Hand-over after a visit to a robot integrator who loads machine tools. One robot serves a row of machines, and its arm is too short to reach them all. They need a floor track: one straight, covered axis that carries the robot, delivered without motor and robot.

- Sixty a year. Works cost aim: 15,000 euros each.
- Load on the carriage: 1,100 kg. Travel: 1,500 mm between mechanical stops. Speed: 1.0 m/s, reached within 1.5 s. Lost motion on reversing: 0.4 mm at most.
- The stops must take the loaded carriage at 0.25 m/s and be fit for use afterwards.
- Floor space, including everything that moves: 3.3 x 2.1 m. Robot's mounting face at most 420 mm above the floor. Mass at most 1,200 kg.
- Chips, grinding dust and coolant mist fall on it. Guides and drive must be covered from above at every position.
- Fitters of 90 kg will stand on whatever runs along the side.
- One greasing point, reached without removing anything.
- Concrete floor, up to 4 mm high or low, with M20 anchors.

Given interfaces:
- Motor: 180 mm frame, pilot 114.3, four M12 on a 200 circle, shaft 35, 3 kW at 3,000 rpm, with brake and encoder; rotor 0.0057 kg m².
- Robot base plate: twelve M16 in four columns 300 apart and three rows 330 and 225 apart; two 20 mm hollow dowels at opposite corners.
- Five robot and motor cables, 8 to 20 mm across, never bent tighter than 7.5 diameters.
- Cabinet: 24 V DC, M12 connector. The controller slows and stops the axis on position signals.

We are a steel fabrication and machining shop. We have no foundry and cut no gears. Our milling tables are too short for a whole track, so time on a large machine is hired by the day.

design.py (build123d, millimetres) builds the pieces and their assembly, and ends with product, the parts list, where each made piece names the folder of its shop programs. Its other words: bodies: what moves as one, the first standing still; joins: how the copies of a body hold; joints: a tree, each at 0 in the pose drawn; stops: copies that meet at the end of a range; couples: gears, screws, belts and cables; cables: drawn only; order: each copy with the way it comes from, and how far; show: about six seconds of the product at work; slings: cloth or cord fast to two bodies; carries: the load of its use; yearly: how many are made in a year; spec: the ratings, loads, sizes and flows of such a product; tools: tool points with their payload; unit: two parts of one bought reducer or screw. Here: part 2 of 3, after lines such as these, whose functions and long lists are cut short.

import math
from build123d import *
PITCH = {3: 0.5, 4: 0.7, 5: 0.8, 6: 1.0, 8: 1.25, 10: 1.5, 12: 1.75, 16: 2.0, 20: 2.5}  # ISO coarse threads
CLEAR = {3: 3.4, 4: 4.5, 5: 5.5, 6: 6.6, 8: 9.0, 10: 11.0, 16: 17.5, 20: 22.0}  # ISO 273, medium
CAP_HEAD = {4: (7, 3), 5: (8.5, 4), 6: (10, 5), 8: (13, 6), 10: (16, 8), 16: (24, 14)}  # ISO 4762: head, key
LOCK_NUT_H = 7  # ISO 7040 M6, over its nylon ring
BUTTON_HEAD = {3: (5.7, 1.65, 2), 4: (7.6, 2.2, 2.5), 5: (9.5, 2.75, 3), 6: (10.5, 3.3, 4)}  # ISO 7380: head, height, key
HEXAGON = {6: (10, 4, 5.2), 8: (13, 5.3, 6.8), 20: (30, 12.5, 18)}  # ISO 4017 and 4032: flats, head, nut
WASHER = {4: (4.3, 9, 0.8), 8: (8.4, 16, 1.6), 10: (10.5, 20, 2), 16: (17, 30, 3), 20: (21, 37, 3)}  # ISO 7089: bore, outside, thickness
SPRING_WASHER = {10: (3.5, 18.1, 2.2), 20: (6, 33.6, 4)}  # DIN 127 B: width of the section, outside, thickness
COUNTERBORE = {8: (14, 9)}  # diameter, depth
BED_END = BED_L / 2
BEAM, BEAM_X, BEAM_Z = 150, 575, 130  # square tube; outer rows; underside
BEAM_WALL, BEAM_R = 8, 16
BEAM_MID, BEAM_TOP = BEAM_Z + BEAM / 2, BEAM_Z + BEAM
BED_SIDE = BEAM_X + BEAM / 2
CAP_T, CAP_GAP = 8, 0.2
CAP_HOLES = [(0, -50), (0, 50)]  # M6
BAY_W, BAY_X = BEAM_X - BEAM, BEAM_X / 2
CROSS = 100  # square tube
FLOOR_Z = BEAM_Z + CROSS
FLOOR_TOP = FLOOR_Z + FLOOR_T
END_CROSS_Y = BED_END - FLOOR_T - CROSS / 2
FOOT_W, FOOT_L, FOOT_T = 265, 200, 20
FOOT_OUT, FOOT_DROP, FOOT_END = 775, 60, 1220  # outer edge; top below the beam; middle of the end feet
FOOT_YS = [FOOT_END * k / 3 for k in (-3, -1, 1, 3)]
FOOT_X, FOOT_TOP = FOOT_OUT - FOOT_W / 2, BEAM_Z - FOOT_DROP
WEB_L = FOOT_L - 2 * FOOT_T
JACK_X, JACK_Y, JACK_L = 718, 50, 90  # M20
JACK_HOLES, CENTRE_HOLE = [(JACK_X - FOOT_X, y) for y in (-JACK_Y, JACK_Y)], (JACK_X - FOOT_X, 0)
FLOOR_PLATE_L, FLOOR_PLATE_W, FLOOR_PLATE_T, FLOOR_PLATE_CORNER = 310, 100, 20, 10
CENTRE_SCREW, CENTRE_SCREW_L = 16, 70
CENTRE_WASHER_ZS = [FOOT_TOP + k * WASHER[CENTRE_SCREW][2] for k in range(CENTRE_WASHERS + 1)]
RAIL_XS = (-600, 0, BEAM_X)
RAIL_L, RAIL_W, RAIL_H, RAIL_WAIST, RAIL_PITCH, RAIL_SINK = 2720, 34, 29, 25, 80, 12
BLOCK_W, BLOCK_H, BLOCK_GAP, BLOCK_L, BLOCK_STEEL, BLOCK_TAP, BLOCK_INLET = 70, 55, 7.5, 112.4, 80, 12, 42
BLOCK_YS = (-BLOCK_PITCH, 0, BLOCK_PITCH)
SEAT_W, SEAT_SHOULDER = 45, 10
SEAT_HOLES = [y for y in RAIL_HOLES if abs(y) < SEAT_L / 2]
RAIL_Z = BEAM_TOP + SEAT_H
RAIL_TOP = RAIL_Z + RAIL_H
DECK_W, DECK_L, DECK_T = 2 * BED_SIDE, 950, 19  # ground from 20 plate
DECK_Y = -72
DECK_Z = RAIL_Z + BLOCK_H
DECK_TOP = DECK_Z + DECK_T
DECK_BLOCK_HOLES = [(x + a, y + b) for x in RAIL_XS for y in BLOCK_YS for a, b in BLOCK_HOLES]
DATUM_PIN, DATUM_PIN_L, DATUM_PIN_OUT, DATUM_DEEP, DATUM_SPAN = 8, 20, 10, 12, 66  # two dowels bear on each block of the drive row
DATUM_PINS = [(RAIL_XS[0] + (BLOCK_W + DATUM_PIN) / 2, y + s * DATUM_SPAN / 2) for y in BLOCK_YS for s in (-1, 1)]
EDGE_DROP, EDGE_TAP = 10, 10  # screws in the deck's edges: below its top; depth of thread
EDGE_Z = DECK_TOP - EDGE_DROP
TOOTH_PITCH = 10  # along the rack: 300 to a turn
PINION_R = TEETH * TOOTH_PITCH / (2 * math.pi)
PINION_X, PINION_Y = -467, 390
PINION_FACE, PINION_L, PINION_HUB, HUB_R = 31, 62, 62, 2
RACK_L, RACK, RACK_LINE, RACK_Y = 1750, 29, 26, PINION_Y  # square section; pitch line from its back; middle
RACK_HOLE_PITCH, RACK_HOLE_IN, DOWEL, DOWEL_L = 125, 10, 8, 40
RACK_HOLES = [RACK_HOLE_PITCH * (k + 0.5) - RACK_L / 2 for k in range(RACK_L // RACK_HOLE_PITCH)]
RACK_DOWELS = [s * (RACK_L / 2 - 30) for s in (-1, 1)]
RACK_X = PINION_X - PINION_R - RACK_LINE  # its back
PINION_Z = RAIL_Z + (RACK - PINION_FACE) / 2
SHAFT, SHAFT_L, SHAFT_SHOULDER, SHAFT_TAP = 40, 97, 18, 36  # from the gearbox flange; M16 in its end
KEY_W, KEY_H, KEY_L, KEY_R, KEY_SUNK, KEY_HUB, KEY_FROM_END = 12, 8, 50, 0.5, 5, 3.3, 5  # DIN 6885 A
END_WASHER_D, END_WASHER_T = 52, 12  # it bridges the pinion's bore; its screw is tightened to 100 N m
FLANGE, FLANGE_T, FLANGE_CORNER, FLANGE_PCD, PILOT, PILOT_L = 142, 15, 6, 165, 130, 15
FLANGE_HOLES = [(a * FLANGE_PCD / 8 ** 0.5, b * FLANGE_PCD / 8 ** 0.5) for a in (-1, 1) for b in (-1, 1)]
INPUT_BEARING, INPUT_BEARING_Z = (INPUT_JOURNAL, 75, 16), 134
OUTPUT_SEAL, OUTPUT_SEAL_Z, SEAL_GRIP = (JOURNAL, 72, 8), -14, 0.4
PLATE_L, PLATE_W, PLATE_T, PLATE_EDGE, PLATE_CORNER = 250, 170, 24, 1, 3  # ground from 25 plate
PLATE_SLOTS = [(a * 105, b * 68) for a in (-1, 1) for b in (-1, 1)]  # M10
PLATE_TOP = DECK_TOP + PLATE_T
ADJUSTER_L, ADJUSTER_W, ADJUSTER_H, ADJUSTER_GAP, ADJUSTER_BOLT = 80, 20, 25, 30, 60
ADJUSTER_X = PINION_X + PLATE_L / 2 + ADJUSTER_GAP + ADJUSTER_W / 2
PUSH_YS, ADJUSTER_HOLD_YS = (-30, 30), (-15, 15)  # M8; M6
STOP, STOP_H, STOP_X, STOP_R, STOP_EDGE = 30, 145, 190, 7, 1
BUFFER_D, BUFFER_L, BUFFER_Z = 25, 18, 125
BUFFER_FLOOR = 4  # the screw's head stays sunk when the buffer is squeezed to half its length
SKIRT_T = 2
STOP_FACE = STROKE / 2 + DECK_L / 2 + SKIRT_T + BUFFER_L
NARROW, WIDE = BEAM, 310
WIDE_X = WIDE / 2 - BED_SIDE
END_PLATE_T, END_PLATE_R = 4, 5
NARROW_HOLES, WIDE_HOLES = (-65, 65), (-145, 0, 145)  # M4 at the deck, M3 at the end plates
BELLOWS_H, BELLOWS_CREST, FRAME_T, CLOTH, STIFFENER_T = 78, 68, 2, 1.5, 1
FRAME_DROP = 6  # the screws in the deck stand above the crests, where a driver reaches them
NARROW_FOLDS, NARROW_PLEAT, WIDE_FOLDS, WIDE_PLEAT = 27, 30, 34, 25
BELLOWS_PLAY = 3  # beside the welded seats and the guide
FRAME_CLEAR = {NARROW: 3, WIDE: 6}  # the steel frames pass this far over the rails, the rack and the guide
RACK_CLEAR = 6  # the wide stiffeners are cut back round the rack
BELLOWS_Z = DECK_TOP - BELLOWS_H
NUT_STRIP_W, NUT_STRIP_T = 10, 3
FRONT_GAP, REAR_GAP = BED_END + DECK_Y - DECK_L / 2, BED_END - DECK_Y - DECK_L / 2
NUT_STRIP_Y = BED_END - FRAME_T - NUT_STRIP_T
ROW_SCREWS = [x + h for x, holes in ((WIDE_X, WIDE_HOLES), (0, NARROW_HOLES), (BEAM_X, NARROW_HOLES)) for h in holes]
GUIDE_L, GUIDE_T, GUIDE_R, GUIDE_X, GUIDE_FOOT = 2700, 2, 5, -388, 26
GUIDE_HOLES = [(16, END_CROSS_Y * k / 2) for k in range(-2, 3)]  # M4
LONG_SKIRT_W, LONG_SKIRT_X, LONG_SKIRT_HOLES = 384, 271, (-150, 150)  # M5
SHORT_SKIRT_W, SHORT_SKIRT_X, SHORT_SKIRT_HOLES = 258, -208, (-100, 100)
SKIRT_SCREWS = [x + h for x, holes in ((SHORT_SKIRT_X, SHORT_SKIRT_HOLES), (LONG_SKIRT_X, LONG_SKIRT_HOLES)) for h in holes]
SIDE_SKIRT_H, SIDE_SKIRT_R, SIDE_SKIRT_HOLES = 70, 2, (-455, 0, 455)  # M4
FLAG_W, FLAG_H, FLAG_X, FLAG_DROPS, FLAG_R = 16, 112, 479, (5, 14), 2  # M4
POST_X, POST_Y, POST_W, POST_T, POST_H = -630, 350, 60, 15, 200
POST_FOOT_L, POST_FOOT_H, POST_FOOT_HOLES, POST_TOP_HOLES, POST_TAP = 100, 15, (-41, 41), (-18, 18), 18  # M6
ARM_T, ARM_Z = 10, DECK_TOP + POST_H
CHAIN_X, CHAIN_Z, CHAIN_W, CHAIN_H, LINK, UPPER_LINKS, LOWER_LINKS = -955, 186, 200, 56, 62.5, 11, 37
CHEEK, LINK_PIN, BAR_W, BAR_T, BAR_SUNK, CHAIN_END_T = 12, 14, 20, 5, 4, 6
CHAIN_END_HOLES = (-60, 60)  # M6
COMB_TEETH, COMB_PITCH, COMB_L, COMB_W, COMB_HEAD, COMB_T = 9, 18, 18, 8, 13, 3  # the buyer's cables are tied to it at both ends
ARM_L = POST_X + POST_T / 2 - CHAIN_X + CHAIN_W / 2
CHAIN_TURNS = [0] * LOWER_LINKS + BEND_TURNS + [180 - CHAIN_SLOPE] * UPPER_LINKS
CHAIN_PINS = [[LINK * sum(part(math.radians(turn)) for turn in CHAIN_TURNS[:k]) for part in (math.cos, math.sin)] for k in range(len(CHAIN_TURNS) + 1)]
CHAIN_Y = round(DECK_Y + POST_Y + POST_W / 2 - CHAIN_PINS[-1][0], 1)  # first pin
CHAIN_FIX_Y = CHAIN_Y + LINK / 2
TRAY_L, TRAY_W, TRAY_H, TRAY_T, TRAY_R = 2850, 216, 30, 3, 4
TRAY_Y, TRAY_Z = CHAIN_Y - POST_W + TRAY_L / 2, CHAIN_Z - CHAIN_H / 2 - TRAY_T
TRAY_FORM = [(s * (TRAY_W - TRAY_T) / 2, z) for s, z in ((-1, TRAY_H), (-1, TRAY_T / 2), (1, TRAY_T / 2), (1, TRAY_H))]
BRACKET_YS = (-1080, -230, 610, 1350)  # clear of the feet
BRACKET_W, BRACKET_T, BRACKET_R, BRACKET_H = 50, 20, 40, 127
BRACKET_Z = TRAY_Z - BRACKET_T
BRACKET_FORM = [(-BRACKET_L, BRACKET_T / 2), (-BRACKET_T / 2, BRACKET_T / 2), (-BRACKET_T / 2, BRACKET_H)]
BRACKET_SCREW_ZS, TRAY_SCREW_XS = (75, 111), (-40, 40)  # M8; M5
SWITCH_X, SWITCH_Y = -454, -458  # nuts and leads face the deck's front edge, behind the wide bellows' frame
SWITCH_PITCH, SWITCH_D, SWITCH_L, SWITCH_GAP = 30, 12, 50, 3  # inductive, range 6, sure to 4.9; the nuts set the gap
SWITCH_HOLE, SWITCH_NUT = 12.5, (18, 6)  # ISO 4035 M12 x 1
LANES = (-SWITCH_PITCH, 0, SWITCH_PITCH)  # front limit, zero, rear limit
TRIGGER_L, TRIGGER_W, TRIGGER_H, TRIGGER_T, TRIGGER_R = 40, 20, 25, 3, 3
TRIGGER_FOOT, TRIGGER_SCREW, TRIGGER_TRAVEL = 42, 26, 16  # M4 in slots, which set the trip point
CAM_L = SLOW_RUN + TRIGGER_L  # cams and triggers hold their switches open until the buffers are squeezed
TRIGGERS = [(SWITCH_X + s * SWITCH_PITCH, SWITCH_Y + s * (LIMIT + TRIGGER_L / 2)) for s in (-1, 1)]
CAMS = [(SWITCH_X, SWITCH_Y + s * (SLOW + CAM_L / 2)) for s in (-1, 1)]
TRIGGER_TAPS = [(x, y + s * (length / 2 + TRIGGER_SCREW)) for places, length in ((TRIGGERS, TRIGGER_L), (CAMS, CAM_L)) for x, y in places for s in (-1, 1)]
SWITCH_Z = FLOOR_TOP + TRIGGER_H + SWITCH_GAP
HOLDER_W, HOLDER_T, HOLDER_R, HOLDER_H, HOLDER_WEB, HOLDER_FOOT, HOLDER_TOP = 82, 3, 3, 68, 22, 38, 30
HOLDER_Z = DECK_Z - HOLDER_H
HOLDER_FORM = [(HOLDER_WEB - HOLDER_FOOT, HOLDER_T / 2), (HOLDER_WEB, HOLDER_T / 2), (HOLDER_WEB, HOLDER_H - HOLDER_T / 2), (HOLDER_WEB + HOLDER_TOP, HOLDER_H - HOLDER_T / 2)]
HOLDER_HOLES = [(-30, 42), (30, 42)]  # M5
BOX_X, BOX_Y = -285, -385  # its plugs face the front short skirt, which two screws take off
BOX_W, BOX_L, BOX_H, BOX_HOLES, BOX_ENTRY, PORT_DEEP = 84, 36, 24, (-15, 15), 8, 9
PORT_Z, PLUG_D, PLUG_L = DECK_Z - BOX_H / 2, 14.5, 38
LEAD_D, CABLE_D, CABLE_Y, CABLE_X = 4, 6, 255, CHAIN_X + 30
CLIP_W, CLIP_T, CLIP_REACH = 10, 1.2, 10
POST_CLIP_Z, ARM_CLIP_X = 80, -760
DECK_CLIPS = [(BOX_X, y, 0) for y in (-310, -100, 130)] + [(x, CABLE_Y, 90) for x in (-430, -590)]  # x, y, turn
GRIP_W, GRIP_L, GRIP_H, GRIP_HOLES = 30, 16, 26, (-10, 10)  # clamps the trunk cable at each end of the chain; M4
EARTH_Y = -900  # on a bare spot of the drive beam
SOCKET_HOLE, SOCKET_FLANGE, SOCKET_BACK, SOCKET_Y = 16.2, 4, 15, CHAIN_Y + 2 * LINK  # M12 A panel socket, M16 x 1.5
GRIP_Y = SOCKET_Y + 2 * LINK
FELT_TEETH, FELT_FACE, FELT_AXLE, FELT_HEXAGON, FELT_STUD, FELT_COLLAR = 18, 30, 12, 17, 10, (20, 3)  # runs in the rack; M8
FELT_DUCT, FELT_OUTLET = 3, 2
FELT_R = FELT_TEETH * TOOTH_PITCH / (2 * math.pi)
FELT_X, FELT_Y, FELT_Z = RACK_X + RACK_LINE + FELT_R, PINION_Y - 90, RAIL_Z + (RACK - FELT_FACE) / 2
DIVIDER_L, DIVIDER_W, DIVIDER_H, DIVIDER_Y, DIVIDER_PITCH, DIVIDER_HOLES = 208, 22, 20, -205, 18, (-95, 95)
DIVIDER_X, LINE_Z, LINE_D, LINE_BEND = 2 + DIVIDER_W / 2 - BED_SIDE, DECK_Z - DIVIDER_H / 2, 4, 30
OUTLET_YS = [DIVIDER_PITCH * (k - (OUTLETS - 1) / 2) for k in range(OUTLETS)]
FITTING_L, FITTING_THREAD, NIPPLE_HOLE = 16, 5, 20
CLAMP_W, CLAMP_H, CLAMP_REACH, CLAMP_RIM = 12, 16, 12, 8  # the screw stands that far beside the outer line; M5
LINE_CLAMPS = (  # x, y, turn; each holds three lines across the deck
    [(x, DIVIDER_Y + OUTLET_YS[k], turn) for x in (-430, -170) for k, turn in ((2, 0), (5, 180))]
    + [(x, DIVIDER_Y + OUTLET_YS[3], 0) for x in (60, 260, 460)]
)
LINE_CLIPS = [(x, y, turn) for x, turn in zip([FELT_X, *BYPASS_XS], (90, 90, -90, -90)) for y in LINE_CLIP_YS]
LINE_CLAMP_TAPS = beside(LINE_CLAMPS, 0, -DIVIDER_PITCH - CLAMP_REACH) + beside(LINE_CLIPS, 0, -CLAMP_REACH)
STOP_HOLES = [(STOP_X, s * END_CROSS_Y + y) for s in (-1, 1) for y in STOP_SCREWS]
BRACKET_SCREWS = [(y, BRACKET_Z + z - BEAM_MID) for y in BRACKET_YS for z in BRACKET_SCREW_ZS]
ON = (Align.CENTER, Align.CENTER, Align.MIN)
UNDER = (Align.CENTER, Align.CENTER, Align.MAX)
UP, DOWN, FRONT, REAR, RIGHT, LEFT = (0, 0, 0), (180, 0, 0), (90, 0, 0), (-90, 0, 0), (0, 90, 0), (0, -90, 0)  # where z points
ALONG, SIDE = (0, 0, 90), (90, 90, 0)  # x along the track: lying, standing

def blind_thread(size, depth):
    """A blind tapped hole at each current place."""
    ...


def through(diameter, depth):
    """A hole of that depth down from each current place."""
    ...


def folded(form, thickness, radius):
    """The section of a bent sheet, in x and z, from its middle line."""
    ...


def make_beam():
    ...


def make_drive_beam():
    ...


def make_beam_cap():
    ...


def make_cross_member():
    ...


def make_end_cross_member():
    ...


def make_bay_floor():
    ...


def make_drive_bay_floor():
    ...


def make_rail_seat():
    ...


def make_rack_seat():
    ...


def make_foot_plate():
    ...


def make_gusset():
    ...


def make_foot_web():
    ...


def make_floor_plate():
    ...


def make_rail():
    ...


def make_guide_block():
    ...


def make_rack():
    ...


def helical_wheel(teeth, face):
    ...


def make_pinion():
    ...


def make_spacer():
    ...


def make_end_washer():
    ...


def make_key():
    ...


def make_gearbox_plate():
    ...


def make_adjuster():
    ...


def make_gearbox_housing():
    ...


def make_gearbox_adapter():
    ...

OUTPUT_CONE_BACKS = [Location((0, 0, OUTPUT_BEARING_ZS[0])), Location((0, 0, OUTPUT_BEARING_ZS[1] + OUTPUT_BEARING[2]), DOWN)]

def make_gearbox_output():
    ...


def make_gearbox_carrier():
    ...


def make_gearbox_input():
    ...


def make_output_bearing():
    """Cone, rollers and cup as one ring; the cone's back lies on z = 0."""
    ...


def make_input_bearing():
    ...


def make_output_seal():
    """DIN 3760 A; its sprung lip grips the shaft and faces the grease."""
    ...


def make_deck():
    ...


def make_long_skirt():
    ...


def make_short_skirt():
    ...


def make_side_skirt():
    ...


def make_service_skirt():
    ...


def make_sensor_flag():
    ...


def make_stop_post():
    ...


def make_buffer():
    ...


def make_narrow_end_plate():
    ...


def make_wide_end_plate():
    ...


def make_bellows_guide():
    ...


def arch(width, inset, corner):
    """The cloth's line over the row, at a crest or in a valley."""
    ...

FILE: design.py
def bellows(width, length, folds, pleat, window, holes, front, rack=None):
    """Pleated cloth along z. A stiffener in each crest rides on the top of its window, clear of the rack; the frame at each end touches nothing."""
    step = (length - 2 * FRAME_T) / (2 * folds)
    (left, right), height = window, RAIL_TOP - BELLOWS_Z
    with BuildPart() as cover:
        for k in range(2 * folds + 1):
            inset, corner = (0, 3) if k % 2 else (pleat, 12)
            with BuildSketch(Plane.XY.offset(FRAME_T + k * step)):
                Polygon(*arch(width, inset, corner), *reversed(arch(width, inset + CLOTH, corner)), align=None)
        loft(ruled=True)
        with BuildSketch(*[Plane.XY.offset(FRAME_T + k * step) for k in range(1, 2 * folds, 2)]):
            Polygon(*arch(width, CLOTH - 0.1, 3), align=None)
            with Locations(((left + right) / 2, 0)):
                Rectangle(right - left, 2 * (height + 0.2), mode=Mode.SUBTRACT)
            if rack is not None:
                with Locations((rack, 0)):
                    Rectangle(RACK + 2 * RACK_CLEAR, 2 * (height + RACK_CLEAR), mode=Mode.SUBTRACT)
        extrude(amount=STIFFENER_T / 2, both=True)
        with BuildSketch(Plane.XY, Plane.XY.offset(length - FRAME_T)):
            RectangleRounded(width, BELLOWS_H, 2, align=(Align.CENTER, Align.MIN))
            with Locations(((left + right) / 2, 0)):
                Rectangle(right - left, 2 * (height + FRAME_CLEAR[width]), mode=Mode.SUBTRACT)
        extrude(amount=FRAME_T)
        at_deck, at_plate = (FRAME_T, length) if front else (length, FRAME_T)
        with Locations(*[(x, BELLOWS_H - FRAME_DROP, at_deck) for x in holes]):
            through(CLEAR[4], FRAME_T)
        with Locations(*[(x, BELLOWS_H - EDGE_DROP, at_plate) for x in holes]):
            through(CLEAR[3], FRAME_T)
    return cover.part


def nut_strip(holes):
    """It comes fixed behind the bellows' outer frame, and takes the M3 screws from outside the end plate"""
    with BuildPart() as strip:
        with BuildSketch():
            SlotCenterToCenter(holes[-1] - holes[0], NUT_STRIP_W)
        extrude(amount=NUT_STRIP_T)
        with Locations(*[(x, 0) for x in holes]):
            Hole(3 / 2)
    return strip.part


NARROW_WINDOW = (-RAIL_W / 2 - SEAT_SHOULDER - BELLOWS_PLAY, RAIL_W / 2 + SEAT_SHOULDER + BELLOWS_PLAY)
WIDE_WINDOW = (RAIL_XS[0] + RAIL_W / 2 + SEAT_SHOULDER - SEAT_W - BELLOWS_PLAY - WIDE_X, GUIDE_X + GUIDE_T / 2 + BELLOWS_PLAY - WIDE_X)
WIDE_RACK_X = RACK_X + RACK / 2 - WIDE_X


def make_narrow_front_bellows():
    return bellows(NARROW, FRONT_GAP, NARROW_FOLDS, NARROW_PLEAT, NARROW_WINDOW, NARROW_HOLES, front=True)


def make_narrow_rear_bellows():
    return bellows(NARROW, REAR_GAP, NARROW_FOLDS, NARROW_PLEAT, NARROW_WINDOW, NARROW_HOLES, front=False)


def make_wide_front_bellows():
    return bellows(WIDE, FRONT_GAP, WIDE_FOLDS, WIDE_PLEAT, WIDE_WINDOW, WIDE_HOLES, front=True, rack=WIDE_RACK_X)


def make_wide_rear_bellows():
    return bellows(WIDE, REAR_GAP, WIDE_FOLDS, WIDE_PLEAT, WIDE_WINDOW, WIDE_HOLES, front=False, rack=WIDE_RACK_X)


# ================================================================ Cable chain
ARM_POST_HOLES = [(0, y) for y in POST_TOP_HOLES]
ARM_CHAIN_HOLES = [(CHAIN_X - POST_X + x, 0) for x in CHAIN_END_HOLES]
ARM_SMALL_TAPS = [(ARM_CLIP_X - POST_X, CLIP_REACH)] + [(CABLE_X - POST_X + x, 0) for x in GRIP_HOLES]  # M4
POST_CLIP_HOLE = (CLIP_REACH, POST_CLIP_Z)
CLIP_TAP = 8
TRAY_CUTS = (
    [(x, y - TRAY_Y, CLEAR[5]) for y in BRACKET_YS for x in TRAY_SCREW_XS]
    + [(x, CHAIN_FIX_Y - TRAY_Y, CLEAR[6]) for x in CHAIN_END_HOLES] + [(CABLE_X - CHAIN_X, SOCKET_Y - TRAY_Y, SOCKET_HOLE)]
)
TRAY_TAPS = [(CABLE_X - CHAIN_X + x, GRIP_Y - TRAY_Y) for x in GRIP_HOLES]  # M4
BRACKET_TAPS = [(CHAIN_X + BED_SIDE + x, 0) for x in TRAY_SCREW_XS]


def make_chain_post():
    with BuildPart() as post:
        with BuildSketch():
            Rectangle(POST_FOOT_L, POST_FOOT_H, align=(Align.CENTER, Align.MIN))
            Rectangle(POST_W, POST_H, align=(Align.CENTER, Align.MIN))
        extrude(amount=POST_T)
        with Locations(*[Location((x, POST_FOOT_H, POST_T / 2), REAR) for x in POST_FOOT_HOLES]):
            through(CLEAR[6], POST_FOOT_H)
        with Locations(*[Location((x, POST_H, POST_T / 2), REAR) for x in POST_TOP_HOLES]):
            blind_thread(6, POST_TAP)
        with Locations(Location((*POST_CLIP_HOLE, 0), DOWN)):
            blind_thread(4, CLIP_TAP)
    return post.part


def make_chain_arm():
    with BuildPart() as arm:
        with Locations((POST_T / 2, 0)):
            Box(ARM_L, POST_W, ARM_T, align=(Align.MAX, Align.CENTER, Align.MIN))
        with Locations(*ARM_POST_HOLES):
            Hole(CLEAR[6] / 2)
        with Locations(*ARM_CHAIN_HOLES):
            Hole(6 / 2)
        with Locations(*ARM_SMALL_TAPS):
            Hole(4 / 2)
    return arm.part


def make_tray():
    with BuildPart() as tray:
        extrude(folded(TRAY_FORM, TRAY_T, TRAY_R), amount=TRAY_L / 2, both=True)
        for x, y, diameter in TRAY_CUTS:
            with Locations((x, y, TRAY_T)):
                through(diameter, TRAY_T)
        with Locations(*[(x, y, TRAY_T) for x, y in TRAY_TAPS]):
            through(4, TRAY_T)
    return tray.part


def make_tray_bracket():
    with BuildPart() as bracket:
        extrude(folded(BRACKET_FORM, BRACKET_T, BRACKET_R), amount=BRACKET_W / 2, both=True)
        with Locations(*[Location((0, 0, z), RIGHT) for z in BRACKET_SCREW_ZS]):
            through(CLEAR[8], BRACKET_T)
        with Locations(*[(x, y, BRACKET_T) for x, y in BRACKET_TAPS]):
            through(5, BRACKET_T)
    return bracket.part


def chain_link(length, first=False, last=False, anchor=False):
    """One link along y, from its eye to its pin. An end link has no bars; an anchoring one has a plate with a comb on the chain's outside."""
    inner, relief = CHAIN_W / 2 - CHEEK, CHAIN_H / 2 + 2.6
    with BuildPart() as link:
        with BuildSketch(Plane.YZ.offset(inner)):
            with Locations((length / 2, 0)):
                Rectangle(length, CHAIN_H)
            with Locations(*[(y, 0) for y, square in ((0, first), (length, last)) if not square]):
                Circle(CHAIN_H / 2)
        extrude(amount=CHEEK)
        if not first:
            with Locations(Location((inner + CHEEK, 0, 0), RIGHT)):
                through(2 * relief, CHEEK / 2 + 0.1)
                through(LINK_PIN + 1, CHEEK)
        if not last:
            with Locations(Location((inner, length, 0), LEFT)):
                through(2 * relief, CHEEK / 2 + 0.1)
            with Locations(Location((inner - 1, length, 0), RIGHT)):
                Cylinder(LINK_PIN / 2, CHEEK + 2, align=ON)
        mirror(about=Plane.YZ)
        if anchor:
            with Locations((0, length / 2, -CHAIN_H / 2)):
                Box(2 * inner, BAR_W, CHAIN_END_T, align=ON)
            with Locations(*[(x, length / 2, CHAIN_END_T - CHAIN_H / 2) for x in CHAIN_END_HOLES]):
                through(CLEAR[6], CHAIN_END_T)
            if last:
                with Locations(*[(CABLE_X - CHAIN_X + x, length / 2, CHAIN_END_T - CHAIN_H / 2) for x in GRIP_HOLES]):
                    through(CLEAR[4], CHAIN_END_T)
            outward = 1 if last else -1
            with BuildSketch(Plane.XY.offset(CHAIN_END_T - CHAIN_H / 2)):
                for width, depth, reach in ((COMB_W, COMB_L, COMB_L / 2), (COMB_HEAD, COMB_T, COMB_L - COMB_T / 2)):
                    with Locations((0, length / 2 + outward * (BAR_W / 2 + reach))), GridLocations(COMB_PITCH, 0, COMB_TEETH, 1):
                        Rectangle(width, depth)
            extrude(amount=-COMB_T)
        if not (first or last):
            with Locations(*[(0, length / 2, s * (CHAIN_H / 2 - BAR_SUNK - BAR_T / 2)) for s in ((1,) if anchor else (-1, 1))]):
                Box(2 * inner, BAR_W, BAR_T)
    return link.part


def make_cable_chain():
    places = [Location((0, y, z), (turn, 0, 0)) for (y, z), turn in zip(CHAIN_PINS, CHAIN_TURNS + [180])]
    plain = chain_link(LINK)
    links = [Location((0, -POST_W, 0)) * chain_link(POST_W, first=True), chain_link(LINK, anchor=True)]
    links += [place * plain for place in places[1:-1]] + [places[-1] * chain_link(POST_W, last=True, anchor=True)]
    return Compound([link.solid() for link in links[1:]] + links[0].solids())


# ================================================================ Switches and wiring
def make_switch_holder():
    with BuildPart() as holder:
        extrude(folded(HOLDER_FORM, HOLDER_T, HOLDER_R), amount=HOLDER_W / 2, both=True)
        with Locations(*[(0, y, HOLDER_T) for y in LANES]):
            through(SWITCH_HOLE, HOLDER_T)
        with Locations(*[(y, x, HOLDER_H) for x, y in HOLDER_HOLES]):
            through(CLEAR[5], HOLDER_T)
    return holder.part


def hat_form(length):
    """A strip that is raised over that length, with a foot at each end."""
    leg, low, high = (length - TRIGGER_T) / 2, TRIGGER_T / 2, TRIGGER_H - TRIGGER_T / 2
    half = [(leg, high), (leg, low), (length / 2 + TRIGGER_FOOT, low)]
    return [(-x, z) for x, z in reversed(half)] + half


def hat(length):
    with BuildPart() as strip:
        extrude(folded(hat_form(length), TRIGGER_T, TRIGGER_R), amount=TRIGGER_W / 2, both=True)
        with BuildSketch():
            with GridLocations(length + 2 * TRIGGER_SCREW, 0, 2, 1):
                SlotCenterToCenter(TRIGGER_TRAVEL, CLEAR[4])
        extrude(amount=TRIGGER_T, mode=Mode.SUBTRACT)
    return strip.part


def make_trigger():
    return hat(TRIGGER_L)


def make_slow_cam():
    return hat(CAM_L)


def make_switch():
    with BuildPart() as switch:
        Cylinder(SWITCH_D / 2, SWITCH_L - 6, align=ON)
        chamfer(switch.edges().sort_by(Axis.Z)[0], 0.6)
        Cylinder(LEAD_D, SWITCH_L, align=ON)
    return switch.part


def make_switch_nut():
    return nut(SWITCH_D, *SWITCH_NUT)


def make_junction_box():
    with BuildPart() as box:
        with BuildSketch():
            RectangleRounded(BOX_W, BOX_L, 4)
        extrude(amount=BOX_H)
        with Locations(*[(x, 0) for x in BOX_HOLES]):
            Hole(CLEAR[5] / 2)
        with Locations(*[Location((x, -BOX_L / 2, BOX_H / 2), FRONT) for x in LANES]):  # M12 A sockets
            through(12, PORT_DEEP)
        with Locations(Location((0, BOX_L / 2, BOX_H / 2), REAR)):  # moulded cable entry
            Cylinder(CABLE_D, BOX_ENTRY, align=ON)
    return box.part


def make_plug():
    with BuildPart() as plug:
        with BuildSketch(Plane.XZ):
            Polygon((0, 0), (4.3, 0), (4.3, 1 - PORT_DEEP), (6, 1 - PORT_DEEP), (6, 0), (PLUG_D / 2, 0), (PLUG_D / 2, 10), (6, 11), (6, 26), (3.5, PLUG_L), (0, PLUG_L), align=None)
        revolve(axis=Axis.Z)
    return plug.part


def make_socket():
    with BuildPart() as socket:
        Cylinder(10, SOCKET_FLANGE, align=ON)
        Cylinder(8, SOCKET_BACK, align=UNDER)
        with Locations((0, 0, SOCKET_FLANGE)):
            through(12, PORT_DEEP)
        with Locations((0, 0, SOCKET_FLANGE - PORT_DEEP)):
            Cylinder(4.2, PORT_DEEP - 0.5, align=ON)
        with Locations((4.2, 0, SOCKET_FLANGE)):  # keyway of the A coding
            Box(1.4, 0.9, PORT_DEEP, align=UNDER, mode=Mode.SUBTRACT)
    return socket.part


def make_socket_nut():
    return nut(16, 19, 3)


def make_cable_grip():
    with BuildPart() as grip:
        Box(GRIP_W, GRIP_L, GRIP_H, align=ON)
        with Locations(Location((0, -GRIP_L / 2, GRIP_H / 2), FRONT)):
            through(CABLE_D, GRIP_L)
        with Locations(*[(x, 0) for x in GRIP_HOLES]):
            Hole(CLEAR[4] / 2)
    return grip.part


def make_cable_clip():
    ring = CABLE_D / 2 + CLIP_T
    with BuildPart() as clip:
        with BuildSketch(Plane.XZ):
            with Locations((0, ring)):
                Circle(ring)
            Rectangle(CLIP_REACH + 5, 2 * CLIP_T, align=Align.MIN)
            with Locations((0, ring)):
                Circle(CABLE_D / 2 + 0.05, mode=Mode.SUBTRACT)
        extrude(amount=CLIP_W / 2, both=True)
        with Locations((CLIP_REACH, 0)):
            Hole(CLEAR[4] / 2)
    return clip.part


# ================================================================ Lubrication
def make_grease_divider():
    with BuildPart() as divider:
        Box(DIVIDER_W, DIVIDER_L, DIVIDER_H)
        with BuildSketch(Plane.YZ.offset(DIVIDER_W / 2)):  # the outlets
            with Locations(*[(y, 0) for y in OUTLET_YS]):
                RegularPolygon(5, 6, major_radius=False)
                Circle(LINE_D / 2 + 0.1, mode=Mode.SUBTRACT)
        extrude(amount=FITTING_L / 2)
        with BuildSketch(Plane.XY):  # DIN 71412 A nipple
            with Locations((-DIVIDER_W / 2, 0)):
                Polygon((0, 0), (0, 4), (-3, 4), (-3, 3), (-4.4, 2.5), (-5.8, 2.5), (-6.8, 3.25), (-8, 3.25), (-10.5, 1.6), (-10.5, 0), align=None)
        revolve(axis=Axis.X)
        with Locations(*[(0, y) for y in DIVIDER_HOLES]):
            Hole(CLEAR[5] / 2)
    return divider.part


def make_grease_fitting():
    with BuildPart() as fitting:
        with BuildSketch():
            RegularPolygon(5, 6, major_radius=False)
        extrude(amount=FITTING_L / 2)
        Cylinder(4.5, FITTING_L, align=ON)
        Cylinder(6 / 2, FITTING_THREAD, align=UNDER)
        with Locations((0, 0, FITTING_L)):
            CounterBoreHole(1.5, LINE_D / 2 + 0.1, FITTING_L - 4, depth=FITTING_L + FITTING_THREAD)
    return fitting.part


def tube_clamp(lines):
    """It hangs under z = 0 and holds that many lines along x."""
    outer = DIVIDER_PITCH * (lines - 1) / 2
    with BuildPart() as clamp:
        with Locations((0, -CLAMP_REACH / 2, 0)):
            Box(CLAMP_W, 2 * (outer + CLAMP_RIM) + CLAMP_REACH, CLAMP_H, align=UNDER)
        with Locations(*[Location((CLAMP_W / 2, DIVIDER_PITCH * k - outer, LINE_Z - DECK_Z), RIGHT) for k in range(lines)]):
            through(LINE_D + 0.2, CLAMP_W)
        with Locations((0, -outer - CLAMP_REACH)):
            Hole(CLEAR[5] / 2)
    return clamp.part


def make_line_clamp():
    return tube_clamp(3)


def make_line_clip():
    return tube_clamp(1)


def make_felt_pinion():
    with BuildPart() as wheel:
        add(helical_wheel(FELT_TEETH, FELT_FACE))
        Hole(FELT_AXLE / 2)
    return wheel.part

def make_felt_axle():
    """It hangs under z = 0; the grease goes in at its side, down its middle and out into the felt."""
    top, bottom, inlet, play = FELT_Z + FELT_FACE - DECK_Z, FELT_Z - DECK_Z, LINE_Z - DECK_Z, 0.2
    middle = (top + bottom) / 2
    with BuildPart() as axle:
        with BuildSketch():
            RegularPolygon(FELT_HEXAGON / 2, 6, major_radius=False)
        extrude(amount=top + play)
        Cylinder(8 / 2, FELT_STUD, align=ON)
        Cylinder(FELT_AXLE / 2 - 0.05, play - bottom, align=UNDER)
        with Locations((0, 0, bottom - play)):
            Cylinder(FELT_COLLAR[0] / 2, FELT_COLLAR[1], align=UNDER)
        with Locations(Location((0, -FELT_HEXAGON / 2, inlet), FRONT)):  # M6
            through(6, FELT_HEXAGON / 2)
        with Locations((0, 0, inlet)):
            through(FELT_DUCT, inlet - middle)
        with Locations(Location((0, -FELT_AXLE / 2, middle), FRONT)):
            through(FELT_OUTLET, FELT_AXLE)
    return axle.part


# ================================================================ Fasteners
def shank(size, length):
    with BuildPart() as pin:
        Cylinder(size / 2, length, align=UNDER)
        chamfer(pin.edges().sort_by(Axis.Z)[0], 0.5)
    return pin.part


def cap_screw(size, length):
    head, key = CAP_HEAD[size]
    with BuildPart() as screw:
        Cylinder(head / 2, size, align=ON)
        chamfer(screw.edges().sort_by(Axis.Z)[-1], size / 10)
        with BuildSketch(Plane.XY.offset(size)):
            RegularPolygon(key / 2, 6, major_radius=False)
        extrude(amount=-0.55 * size, mode=Mode.SUBTRACT)
        add(shank(size, length))
    return screw.part


def button_screw(size, length):
    head, height, key = BUTTON_HEAD[size]
    with BuildPart() as screw:
        with BuildSketch(Plane.XZ):
            with BuildLine():
                Polyline((0.2 * head, height), (0, height), (0, 0), (head / 2, 0), (head / 2, 0.15 * height))
                RadiusArc((head / 2, 0.15 * height), (0.2 * head, height), -0.6 * head)
            make_face()
        revolve(axis=Axis.Z)
        with BuildSketch(Plane.XY.offset(height)):
            RegularPolygon(key / 2, 6, major_radius=False)
        extrude(amount=-0.6 * height, mode=Mode.SUBTRACT)
        add(shank(size, length))
    return screw.part


def hexagon(flats, height):
    corner = flats / 3 ** 0.5 + 0.01
    drop = (corner - flats / 2 + 0.1) * 0.6
    with BuildPart() as prism:
        with BuildSketch(Plane.XZ):
            Polygon((0, 0), (flats / 2 - 0.1, 0), (corner, drop), (corner, height - drop), (flats / 2 - 0.1, height), (0, height), align=None)
        revolve(axis=Axis.Z)
        with BuildSketch():
            RegularPolygon(flats / 2, 6, major_radius=False)
        extrude(amount=height, mode=Mode.INTERSECT)
    return prism.part


def hex_bolt(size, length):
    with BuildPart() as bolt:
        add(hexagon(*HEXAGON[size][:2]))
        add(shank(size, length))
    return bolt.part


def nut(size, flats, height):
    with BuildPart() as body:
        add(hexagon(flats, height))
        Hole(size / 2)
    return body.part


def hex_nut(size):
    return nut(size, HEXAGON[size][0], HEXAGON[size][2])


def lock_nut(size):
    flats, _, height = HEXAGON[size]
    with BuildPart() as body:
        add(hexagon(flats, height))
        with Locations((0, 0, height)):
            Cone(flats / 2 - 0.3, flats / 2 - 1, LOCK_NUT_H - height, align=ON)
        Hole(size / 2)
    return body.part


def washer(size):
    bore, outside, thickness = WASHER[size]
    with BuildPart() as ring:
        Cylinder(outside / 2, thickness, align=ON)
        Hole(bore / 2)
    return ring.part


def spring_washer(size):
    """Pressed flat."""
    section, outside, thickness = SPRING_WASHER[size]
    with BuildPart() as ring:
        Cylinder(outside / 2, thickness, align=ON)
        Hole(outside / 2 - section)
        with Locations(Location((outside / 2, 0, thickness / 2), (30, 0, 0))):  # the slanting split
            Box(outside / 2, 0.12 * section + 0.1, 4 * thickness, mode=Mode.SUBTRACT)
    return ring.part


def dowel(diameter, length):
    with BuildPart() as pin:
        Cylinder(diameter / 2, length, align=ON)
        chamfer(pin.edges().filter_by(GeomType.CIRCLE), 0.8)
    return pin.part


# ================================================================ Places
def at(x, y, z, turn=UP):
    return Location((x, y, z), turn)


def on_deck(x, y, z, turn=UP):
    return Location((x, DECK_Y + y, z), turn)


def copies(piece, places):
    return [place * piece for place in places]


def in_mesh(y, radius):
    """The turn at which a wheel at that place on the deck has a tooth in a gap of the rack."""
    return 180 - math.degrees((RACK_Y - RACK_L / 2 - DECK_Y - y) % TOOTH_PITCH / radius)


ENDS = ((-1, FRONT), (1, REAR))
FEET = [at(0, y, 0, (0, 0, turn)) for turn in (0, 180) for y in FOOT_YS]
JACKS = [foot * at(JACK_X, y, 0) for foot in FEET for y in (-JACK_Y, JACK_Y)]
STOPS = [at(x, s * STOP_FACE, FLOOR_TOP, (90, 90 * s, 0)) for s in (-1, 1) for x in (-STOP_X, STOP_X)]
STOP_SEATS = [at(s * x, y, FLOOR_TOP + STOP) for s in (-1, 1) for x, y in STOP_HOLES]
BLOCKS = [on_deck(x, y, RAIL_Z, (0, 0, 180 if y < 0 else 0)) for x in RAIL_XS for y in BLOCK_YS]
GEARBOX = on_deck(PINION_X, PINION_Y, PLATE_TOP)
MESH = in_mesh(PINION_Y, PINION_R)
SPINDLE = on_deck(PINION_X, PINION_Y, 0, (0, 0, MESH))
ADJUSTER_FACE, ADJUSTER_Z = ADJUSTER_X + ADJUSTER_W / 2, DECK_TOP + PLATE_T / 2
M10_STACK = WASHER[10][2] + SPRING_WASHER[10][2]
INLETS = [block * at(0, -BLOCK_L / 2, BLOCK_INLET, FRONT) for block in BLOCKS] + [on_deck(FELT_X, FELT_Y - FELT_HEXAGON / 2, LINE_Z, FRONT)]
SOCKETS = [at(CABLE_X, SOCKET_Y, TRAY_Z, DOWN), on_deck(-DECK_W / 2 - SKIRT_T, CABLE_Y, PORT_Z, LEFT)]
GRIPS = [at(CABLE_X, GRIP_Y, TRAY_Z + TRAY_T), on_deck(CABLE_X, POST_Y, ARM_Z - CHAIN_END_T, DOWN)]
CLIPS = [
    Location(Plane((POST_X - POST_T / 2, DECK_Y + POST_Y, DECK_TOP + POST_CLIP_Z), x_dir=(0, 1, 0), z_dir=(-1, 0, 0))),
    Location(Plane((ARM_CLIP_X, DECK_Y + POST_Y, ARM_Z), x_dir=(0, 1, 0), z_dir=(0, 0, -1))),
    *[on_deck(x, y, DECK_Z, (0, 0, turn)) * at(0, 0, 0, (0, 180, 0)) for x, y, turn in DECK_CLIPS],
]

if __name__ == "__main__":
    assembly = Compound(children=[
        *copies(make_beam(), [at(x, 0, BEAM_MID) for x in (0, BEAM_X)]),  # Beam
        at(-BEAM_X, 0, BEAM_MID) * make_drive_beam(),  # Drive beam-1
        *copies(make_beam_cap(), [at(x, s * (BED_END - CAP_T), BEAM_MID, turn) for s, turn in ENDS for x in (-BEAM_X, 0, BEAM_X)]),  # Beam cap
        *copies(make_cross_member(), [at(x, y, BEAM_Z + CROSS / 2) for x in (-BAY_X, BAY_X) for y in FOOT_YS[1:3]]),  # Cross member
        *copies(make_end_cross_member(), [at(s * BAY_X, y, BEAM_Z + CROSS / 2, (0, 0, 90 - 90 * s)) for s in (-1, 1) for y in (-END_CROSS_Y, END_CROSS_Y)]),  # End cross member
        at(BAY_X, 0, FLOOR_Z, ALONG) * make_bay_floor(),  # Bay floor-1
        at(-BAY_X, 0, FLOOR_Z, ALONG) * make_drive_bay_floor(),  # Drive bay floor-1
        *copies(make_rail_seat(), [at(x + RAIL_W / 2, 0, BEAM_TOP, ALONG) for x in RAIL_XS]),  # Rail seat
        at(RACK_X, RACK_Y, BEAM_TOP, (0, 0, -90)) * make_rack_seat(),  # Rack seat-1
        *copies(make_foot_plate(), [foot * at(FOOT_X, 0, FOOT_TOP - FOOT_T) for foot in FEET]),  # Foot plate
        *copies(make_gusset(), [foot * at(FOOT_OUT - FOOT_W, y, FOOT_TOP, FRONT) for foot in FEET for y in (-WEB_L / 2, FOOT_L / 2)]),  # Gusset
        *copies(make_foot_web(), [foot * at(BED_SIDE - BEAM_R - FOOT_T / 2, 0, FOOT_TOP + FOOT_DROP / 2) for foot in FEET]),  # Foot web
        *copies(make_floor_plate(), [foot * at(JACK_X, 0, 0, ALONG) for foot in FEET]),  # Floor plate
        *copies(hex_bolt(20, JACK_L), [jack * at(0, 0, FLOOR_PLATE_T + JACK_L) for jack in JACKS]),  # Jack bolt
        *copies(washer(20), [jack * at(0, 0, FOOT_TOP) for jack in JACKS]),  # Jack washer
        *copies(spring_washer(20), [jack * at(0, 0, FOOT_TOP + WASHER[20][2]) for jack in JACKS]),  # Jack spring washer
        *copies(hex_nut(20), [jack * at(0, 0, FOOT_TOP + WASHER[20][2] + SPRING_WASHER[20][2]) for jack in JACKS]),  # Jack nut
        *copies(washer(CENTRE_SCREW), [foot * at(JACK_X, 0, z) for z in CENTRE_WASHER_ZS[:-1] for foot in FEET]),  # Centre washer
        *copies(cap_screw(CENTRE_SCREW, CENTRE_SCREW_L), [foot * at(JACK_X, 0, CENTRE_WASHER_ZS[-1]) for foot in FEET]),  # Centre screw
        *copies(make_rail(), [at(x, 0, RAIL_Z) for x in RAIL_XS]),  # Rail
        *copies(cap_screw(8, 30), [at(x, y, RAIL_TOP - RAIL_SINK) for x in RAIL_XS for y in SEAT_HOLES]),  # Rail screw
        at(RACK_X, RACK_Y, RAIL_Z, (0, 0, -90)) * make_rack(),  # Rack-1
        *copies(cap_screw(8, 30), [at(RACK_X + RACK_HOLE_IN, RACK_Y + y, RAIL_Z + RACK - COUNTERBORE[8][1]) for y in RACK_HOLES]),  # Rack screw
        *copies(dowel(DOWEL, DOWEL_L), [at(RACK_X + RACK_HOLE_IN, RACK_Y + y, BEAM_TOP + 2) for y in RACK_DOWELS]),  # Rack dowel
        at(GUIDE_X, 0, FLOOR_TOP) * make_bellows_guide(),  # Bellows guide-1
        *copies(button_screw(4, 6), [at(GUIDE_X + x, y, FLOOR_TOP + GUIDE_T) for x, y in GUIDE_HOLES]),  # Guide screw
        *copies(make_trigger(), [at(x, y, FLOOR_TOP, ALONG) for x, y in TRIGGERS]),  # Trigger
        *copies(make_slow_cam(), [at(x, y, FLOOR_TOP, ALONG) for x, y in CAMS]),  # Slow cam
        *copies(washer(4), [at(x, y, FLOOR_TOP + TRIGGER_T) for x, y in TRIGGER_TAPS]),  # Trigger washer
        *copies(cap_screw(4, 10), [at(x, y, FLOOR_TOP + TRIGGER_T + WASHER[4][2]) for x, y in TRIGGER_TAPS]),  # Trigger screw
        *copies(make_stop_post(), STOPS),  # Stop post
        *copies(washer(10), STOP_SEATS),  # Stop washer
        *copies(spring_washer(10), [seat * at(0, 0, WASHER[10][2]) for seat in STOP_SEATS]),  # Stop spring washer
        *copies(cap_screw(10, 50), [seat * at(0, 0, M10_STACK) for seat in STOP_SEATS]),  # Stop screw
        *copies(make_buffer(), [stop * at(0, BUFFER_Z, 0, LEFT) for stop in STOPS]),  # Buffer
        *copies(button_screw(6, 16), [stop * at(-BUFFER_FLOOR, BUFFER_Z, 0, LEFT) for stop in STOPS]),  # Buffer screw
        *copies(make_narrow_end_plate(), [at(x, y, DECK_TOP, FRONT) for y in (-BED_END, BED_END + END_PLATE_T) for x in (0, BEAM_X)]),  # Narrow end plate
        *copies(make_wide_end_plate(), [at(WIDE_X, y, DECK_TOP, FRONT) for y in (-BED_END, BED_END + END_PLATE_T)]),  # Wide end plate
        *copies(button_screw(6, 12), [at(x, s * (BED_END + END_PLATE_T), BEAM_MID + z, turn) for s, turn in ENDS for x in (-BEAM_X, 0, BEAM_X) for _, z in CAP_HOLES]),  # End plate screw
        *copies(button_screw(3, 10), [at(x, s * (BED_END + END_PLATE_T), EDGE_Z, turn) for s, turn in ENDS for x in ROW_SCREWS]),  # Outer bellows screw
        *copies(make_tray_bracket(), [at(-BED_SIDE, y, BRACKET_Z) for y in BRACKET_YS]),  # Tray bracket
        *copies(cap_screw(8, 30), [at(-BED_SIDE - BRACKET_T, y, BEAM_MID + z, LEFT) for y, z in BRACKET_SCREWS]),  # Bracket screw
        at(-BED_SIDE, EARTH_Y, BEAM_MID, LEFT) * washer(8),  # Earth washer-1
        at(-BED_SIDE - WASHER[8][2], EARTH_Y, BEAM_MID, LEFT) * hex_bolt(8, 12),  # Earth screw-1
        at(CHAIN_X, TRAY_Y, TRAY_Z) * make_tray(),  # Tray-1
        *copies(button_screw(5, 12), [at(CHAIN_X + x, y, TRAY_Z + TRAY_T) for y in BRACKET_YS for x in TRAY_SCREW_XS]),  # Tray screw
        *copies(button_screw(6, 20), [at(CHAIN_X + x, CHAIN_FIX_Y, TRAY_Z + TRAY_T + CHAIN_END_T) for x in CHAIN_END_HOLES]),  # Fixed end screw
        *copies(lock_nut(6), [at(CHAIN_X + x, CHAIN_FIX_Y, TRAY_Z, DOWN) for x in CHAIN_END_HOLES]),  # Fixed end nut
        *copies(make_socket(), SOCKETS),  # Socket
        *copies(make_socket_nut(), [socket * at(0, 0, -wall, DOWN) for socket, wall in zip(SOCKETS, (TRAY_T, SKIRT_T))]),  # Socket nut
        SOCKETS[1] * at(0, 0, SOCKET_FLANGE) * make_plug(),  # Trunk plug-1
        *copies(make_cable_grip(), GRIPS),  # Cable grip
        *copies(cap_screw(4, 30), [GRIPS[0] * at(x, 0, GRIP_H) for x in GRIP_HOLES]),  # Tray grip screw
        *copies(cap_screw(4, 40), [GRIPS[1] * at(x, 0, GRIP_H) for x in GRIP_HOLES]),  # Arm grip screw
        *copies(make_guide_block(), BLOCKS),  # Guide block
        *copies(make_grease_fitting(), INLETS),  # Grease fitting
        on_deck(0, 0, DECK_Z) * make_deck(),  # Deck-1
        *copies(dowel(DATUM_PIN, DATUM_PIN_L), [on_deck(x, y, DECK_Z - DATUM_PIN_OUT) for x, y in DATUM_PINS]),  # Datum pin
        *copies(cap_screw(8, 20), [on_deck(x, y, DECK_TOP - COUNTERBORE[8][1]) for x, y in DECK_BLOCK_HOLES]),  # Block screw
        on_deck(PINION_X, PINION_Y, DECK_TOP) * make_gearbox_plate(),  # Gearbox plate-1
        *copies(washer(10), [GEARBOX * at(x, y, 0) for x, y in PLATE_SLOTS]),  # Plate washer
        *copies(spring_washer(10), [GEARBOX * at(x, y, WASHER[10][2]) for x, y in PLATE_SLOTS]),  # Plate spring washer
        *copies(cap_screw(10, 45), [GEARBOX * at(x, y, M10_STACK) for x, y in PLATE_SLOTS]),  # Plate screw
        GEARBOX * make_gearbox_housing(),  # Gearbox housing-1
        GEARBOX * make_gearbox_adapter(),  # Gearbox adapter-1
        *copies(make_output_bearing(), [GEARBOX * back for back in OUTPUT_CONE_BACKS]),  # Gearbox output bearing
        GEARBOX * at(0, 0, INPUT_BEARING_Z) * make_input_bearing(),  # Gearbox input bearing-1
        GEARBOX * at(0, 0, OUTPUT_SEAL_Z) * make_output_seal(),  # Gearbox seal-1
        GEARBOX * make_gearbox_input(),  # Gearbox input-1
        GEARBOX * make_gearbox_carrier(),  # Gearbox carrier-1
        SPINDLE * at(0, 0, PLATE_TOP) * make_gearbox_output(),  # Gearbox output-1
        *copies(cap_screw(10, 35), [GEARBOX * at(x, y, FLANGE_T) for x, y in FLANGE_HOLES]),  # Flange screw
        SPINDLE * at(0, 0, PINION_Z + PINION_L) * make_spacer(),  # Spacer-1
        SPINDLE * at(SHAFT / 2 - KEY_SUNK, 0, PLATE_TOP - SHAFT_L + KEY_FROM_END + KEY_L / 2, RIGHT) * make_key(),  # Key-1
        SPINDLE * at(0, 0, PINION_Z) * make_pinion(),  # Pinion-1
        SPINDLE * at(0, 0, PINION_Z, DOWN) * make_end_washer(),  # End washer-1
        SPINDLE * at(0, 0, PINION_Z - END_WASHER_T, DOWN) * cap_screw(16, 40),  # Pinion screw-1
        on_deck(ADJUSTER_X, PINION_Y, DECK_TOP) * make_adjuster(),  # Adjuster-1
        *copies(cap_screw(6, 40), [on_deck(ADJUSTER_X, PINION_Y + y, DECK_TOP + ADJUSTER_H) for y in ADJUSTER_HOLD_YS]),  # Adjuster screw
        *copies(hex_bolt(8, ADJUSTER_BOLT), [on_deck(PINION_X + PLATE_L / 2 + ADJUSTER_BOLT, PINION_Y + y, ADJUSTER_Z, RIGHT) for y in PUSH_YS]),  # Push bolt
        *copies(hex_nut(8), [on_deck(ADJUSTER_FACE, PINION_Y + y, ADJUSTER_Z, RIGHT) for y in PUSH_YS]),  # Push nut
        on_deck(ADJUSTER_FACE, PINION_Y, ADJUSTER_Z, RIGHT) * cap_screw(8, ADJUSTER_BOLT),  # Draw screw-1
        *copies(make_long_skirt(), [on_deck(LONG_SKIRT_X, y, DECK_TOP, FRONT) for y in (-DECK_L / 2, DECK_L / 2 + SKIRT_T)]),  # Long skirt
        *copies(make_short_skirt(), [on_deck(SHORT_SKIRT_X, y, DECK_TOP, FRONT) for y in (-DECK_L / 2, DECK_L / 2 + SKIRT_T)]),  # Short skirt
        *copies(button_screw(5, 10), [on_deck(x, s * (DECK_L / 2 + SKIRT_T), EDGE_Z, turn) for s, turn in ENDS for x in SKIRT_SCREWS]),  # Skirt screw
        on_deck(DECK_W / 2, 0, DECK_TOP, SIDE) * make_side_skirt(),  # Side skirt-1
        on_deck(-DECK_W / 2 - SKIRT_T, 0, DECK_TOP, SIDE) * make_service_skirt(),  # Service skirt-1
        *copies(button_screw(4, 10), [on_deck(s * (DECK_W / 2 + SKIRT_T), y, EDGE_Z, turn) for s, turn in ((-1, LEFT), (1, RIGHT)) for y in SIDE_SKIRT_HOLES]),  # Side skirt screw
        on_deck(FLAG_X, DECK_L / 2 + SKIRT_T, DECK_TOP, FRONT) * make_sensor_flag(),  # Sensor flag-1
        *copies(button_screw(4, 10), [on_deck(FLAG_X, DECK_L / 2 + SKIRT_T, DECK_TOP - drop, REAR) for drop in FLAG_DROPS]),  # Flag screw
        *copies(make_narrow_front_bellows(), [on_deck(x, -DECK_L / 2, BELLOWS_Z, FRONT) for x in (0, BEAM_X)]),  # Narrow front bellows
        *copies(make_narrow_rear_bellows(), [at(x, BED_END, BELLOWS_Z, FRONT) for x in (0, BEAM_X)]),  # Narrow rear bellows
        on_deck(WIDE_X, -DECK_L / 2, BELLOWS_Z, FRONT) * make_wide_front_bellows(),  # Wide front bellows-1
        at(WIDE_X, BED_END, BELLOWS_Z, FRONT) * make_wide_rear_bellows(),  # Wide rear bellows-1
        *copies(nut_strip(NARROW_HOLES), [at(x, s * NUT_STRIP_Y, EDGE_Z, turn) for s, turn in ENDS for x in (0, BEAM_X)]),  # Narrow nut strip
        *copies(nut_strip(WIDE_HOLES), [at(WIDE_X, s * NUT_STRIP_Y, EDGE_Z, turn) for s, turn in ENDS]),  # Wide nut strip
        *copies(button_screw(4, 10), [on_deck(x, s * (DECK_L / 2 + FRAME_T), DECK_TOP - FRAME_DROP, turn) for s, turn in ENDS for x in ROW_SCREWS]),  # Inner bellows screw
        on_deck(POST_X - POST_T / 2, POST_Y, DECK_TOP, SIDE) * make_chain_post(),  # Chain post-1
        *copies(cap_screw(6, 30), [on_deck(POST_X, POST_Y + y, DECK_TOP + POST_FOOT_H) for y in POST_FOOT_HOLES]),  # Post screw
        on_deck(POST_X, POST_Y, ARM_Z) * make_chain_arm(),  # Chain arm-1
        *copies(button_screw(6, 25), [on_deck(POST_X, POST_Y + y, ARM_Z + ARM_T) for y in POST_TOP_HOLES]),  # Arm screw
        at(CHAIN_X, CHAIN_Y, CHAIN_Z) * make_cable_chain(),  # Cable chain-1
        *copies(button_screw(6, 16), [on_deck(CHAIN_X + x, POST_Y, ARM_Z - CHAIN_END_T, DOWN) for x in CHAIN_END_HOLES]),  # Moving end screw
        on_deck(SWITCH_X, SWITCH_Y, HOLDER_Z, ALONG) * make_switch_holder(),  # Switch holder-1
        *copies(button_screw(5, 10), [on_deck(SWITCH_X + x, SWITCH_Y + y, DECK_Z - HOLDER_T, DOWN) for x, y in HOLDER_HOLES]),  # Holder screw
        *copies(make_switch(), [on_deck(SWITCH_X + x, SWITCH_Y, SWITCH_Z) for x in (LANES[0], LANES[2])]),  # Limit switch
        on_deck(SWITCH_X, SWITCH_Y, SWITCH_Z) * make_switch(),  # Zero switch-1
        *copies(make_switch_nut(), [on_deck(SWITCH_X + x, SWITCH_Y, z) for z in (HOLDER_Z + HOLDER_T, HOLDER_Z - SWITCH_NUT[1]) for x in LANES]),  # Switch nut
        on_deck(BOX_X, BOX_Y, DECK_Z - BOX_H) * make_junction_box(),  # Junction box-1
        *copies(cap_screw(5, 30), [on_deck(BOX_X + x, BOX_Y, DECK_Z - BOX_H, DOWN) for x in BOX_HOLES]),  # Box screw
        *copies(make_plug(), [on_deck(BOX_X + x, BOX_Y - BOX_L / 2, PORT_Z, FRONT) for x in LANES]),  # Switch plug
        *copies(make_cable_clip(), CLIPS),  # Cable clip
        *copies(button_screw(4, 8), [clip * at(CLIP_REACH, 0, 2 * CLIP_T) for clip in CLIPS]),  # Clip screw
        on_deck(DIVIDER_X, DIVIDER_Y, LINE_Z) * make_grease_divider(),  # Grease divider-1
        *copies(button_screw(5, 25), [on_deck(DIVIDER_X, DIVIDER_Y + y, DECK_Z - DIVIDER_H, DOWN) for y in DIVIDER_HOLES]),  # Divider screw
        *copies(make_line_clamp(), [on_deck(x, y, DECK_Z, (0, 0, turn)) for x, y, turn in LINE_CLAMPS]),  # Line clamp
        *copies(make_line_clip(), [on_deck(x, y, DECK_Z, (0, 0, turn)) for x, y, turn in LINE_CLIPS]),  # Line clip
        *copies(button_screw(5, 25), [on_deck(x, y, DECK_Z - CLAMP_H, DOWN) for x, y in LINE_CLAMP_TAPS]),  # Line clamp screw
        on_deck(FELT_X, FELT_Y, DECK_Z) * make_felt_axle(),  # Felt axle-1
        on_deck(FELT_X, FELT_Y, FELT_Z, (0, 0, in_mesh(FELT_Y, FELT_R))) * make_felt_pinion(),  # Felt pinion-1
    ])


# ================================================================ Product
def named(piece, *numbers):
    """Names of copies: one number gives that many, two give a run."""
    first, last = (1, *numbers) if len(numbers) == 1 else numbers
    return [f"{piece}-{k}" for k in range(first, last + 1)]


def made(material, finish):
    return {"material": material, "finish": finish}


def thread(size, start, end, male=False, pitch=None):
    return {"male": male, "d": size, "pitch": pitch or PITCH[size], "from": list(start), "to": list(end)}


def put(names, way=(0, 0, 1), travel=200):
    return {"put": names, "from": list(way), "travel": travel}


STEEL, STAINLESS, ALUMINIUM = "mild steel S235", "stainless steel 304", "aluminium 6061-T6"
PAINT, ZINC, BLACK, BRIGHT = "#e6e7df paint", "zinc steel", "blackened steel", "stainless steel"
MADE = {
    **{name: made(STEEL, PAINT) for name in (
        "Beam", "Drive beam", "Beam cap", "Cross member", "End cross member", "Bay floor", "Drive bay floor", "Rail seat", "Rack seat",
        "Gusset", "Foot web", "Narrow end plate", "Wide end plate", "Tray", "Tray bracket")},
    **{name: made(STEEL, ZINC) for name in ("Floor plate", "Gearbox plate", "Switch holder", "Trigger", "Slow cam")},
    **{name: made(STAINLESS, BRIGHT) for name in ("Long skirt", "Short skirt", "Side skirt", "Service skirt", "Sensor flag", "Bellows guide")},
    **{name: made(ALUMINIUM, "aluminium") for name in ("Chain post", "Chain arm")},
    **{name: made("steel C45", BLACK) for name in ("Spacer", "End washer")},
    "Foot plate": {**made(STEEL, PAINT), "threads": [thread(20, (*hole, 0), (*hole, FOOT_T)) for hole in JACK_HOLES]},
    "Adjuster": {**made(STEEL, ZINC), "threads": [thread(8, (ADJUSTER_W / 2, y, PLATE_T / 2), (-ADJUSTER_W / 2, y, PLATE_T / 2)) for y in PUSH_YS]},
    "Stop post": made("steel C45", ZINC),
    "Deck": made(STEEL, "chrome"),
}

# Steel screws are class 8.8, the arm's 10.9, stainless ones A2-70. All on the carriage, the pinion's screw and the buffers' get threadlocker.
FASTENERS = {
    "ground steel": {"Rack dowel": "ISO2338 8x40", "Datum pin": "ISO2338 8x20"},
    BLACK: {
        "Jack bolt": "ISO4017 M20x90", "Jack nut": "ISO4032 M20", "Jack washer": "ISO7089 M20", "Centre screw": "ISO4762 M16x70", "Centre washer": "ISO7089 M16",
        "Rail screw": "ISO4762 M8x30", "Rack screw": "ISO4762 M8x30", "Trigger screw": "ISO4762 M4x10", "Stop screw": "ISO4762 M10x50",
        "Bracket screw": "ISO4762 M8x30", "Plate screw": "ISO4762 M10x45", "Pinion screw": "ISO4762 M16x40", "Box screw": "ISO4762 M5x30",
        "Outer bellows screw": "ISO7380 M3x10", "Tray grip screw": "ISO4762 M4x30", "Arm grip screw": "ISO4762 M4x40",
    },
    ZINC: {
        "Stop washer": "ISO7089 M10", "Plate washer": "ISO7089 M10", "Trigger washer": "ISO7089 M4", "Block screw": "ISO4762 M8x20",
        "Flange screw": "ISO4762 M10x35", "Adjuster screw": "ISO4762 M6x40", "Push bolt": "ISO4017 M8x60", "Push nut": "ISO4032 M8",
        "Draw screw": "ISO4762 M8x60", "Post screw": "ISO4762 M6x30", "Fixed end nut": "ISO7040 M6", "Switch nut": "ISO4035 M12x1",
        "Arm screw": "ISO7380 M6x25", "Earth screw": "ISO4017 M8x12", "Earth washer": "ISO7089 M8",
    },
    BRIGHT: {
        "Guide screw": "ISO7380 M4x6", "Buffer screw": "ISO7380 M6x16", "End plate screw": "ISO7380 M6x12",
        "Inner bellows screw": "ISO7380 M4x10", "Tray screw": "ISO7380 M5x12", "Fixed end screw": "ISO7380 M6x20", "Moving end screw": "ISO7380 M6x16",
        "Skirt screw": "ISO7380 M5x10", "Side skirt screw": "ISO7380 M4x10", "Flag screw": "ISO7380 M4x10",
        "Holder screw": "ISO7380 M5x10", "Clip screw": "ISO7380 M4x8", "Divider screw": "ISO7380 M5x25", "Line clamp screw": "ISO7380 M5x25",
    },
}
GUIDE_UNIT = "profile rail and carriage 35, standard, 2720 long, three carriages, 49.5 kN each"
GEARBOX_UNIT = ("planetary gearbox size 142, two stages, 15:1, 340 N m, 5 arcmin, output on tapered rollers for 9.4 kN radial and 4.7 kN axial, "
                "adapter for a 180 frame servo motor")
BELLOWS_UNITS = {kind: f"way-cover bellows {width} x {BELLOWS_H}, coated fabric, PVC stiffeners, steel end frames, nut strip, closed 140, open 1700"
                 for kind, width in (("Narrow", NARROW), ("Wide", WIDE))}
SOCKET_UNIT = "circular connector M12 A, 5 pins, panel, 60 V, 4 A"
FELT_UNIT = "felt lubricating pinion, module 3, 18 teeth, left-hand, on its axle M8 with a grease inlet M6"
SWITCH_UNIT = "inductive proximity switch M12, 6 mm, PNP, normally closed, 24 V 10 mA"
PLUG_THREAD = [thread(12, (0, 0, 0), (0, 0, 1 - PORT_DEEP), male=True, pitch=1)]
SWITCH_THREAD = [thread(SWITCH_D, (0, 0, 0), (0, 0, SWITCH_L - 6), male=True, pitch=1)]
UNITS = {
    "Rail": {"bought": GUIDE_UNIT, "material": "bearing steel", "finish": "ground steel", "grams": 17100},
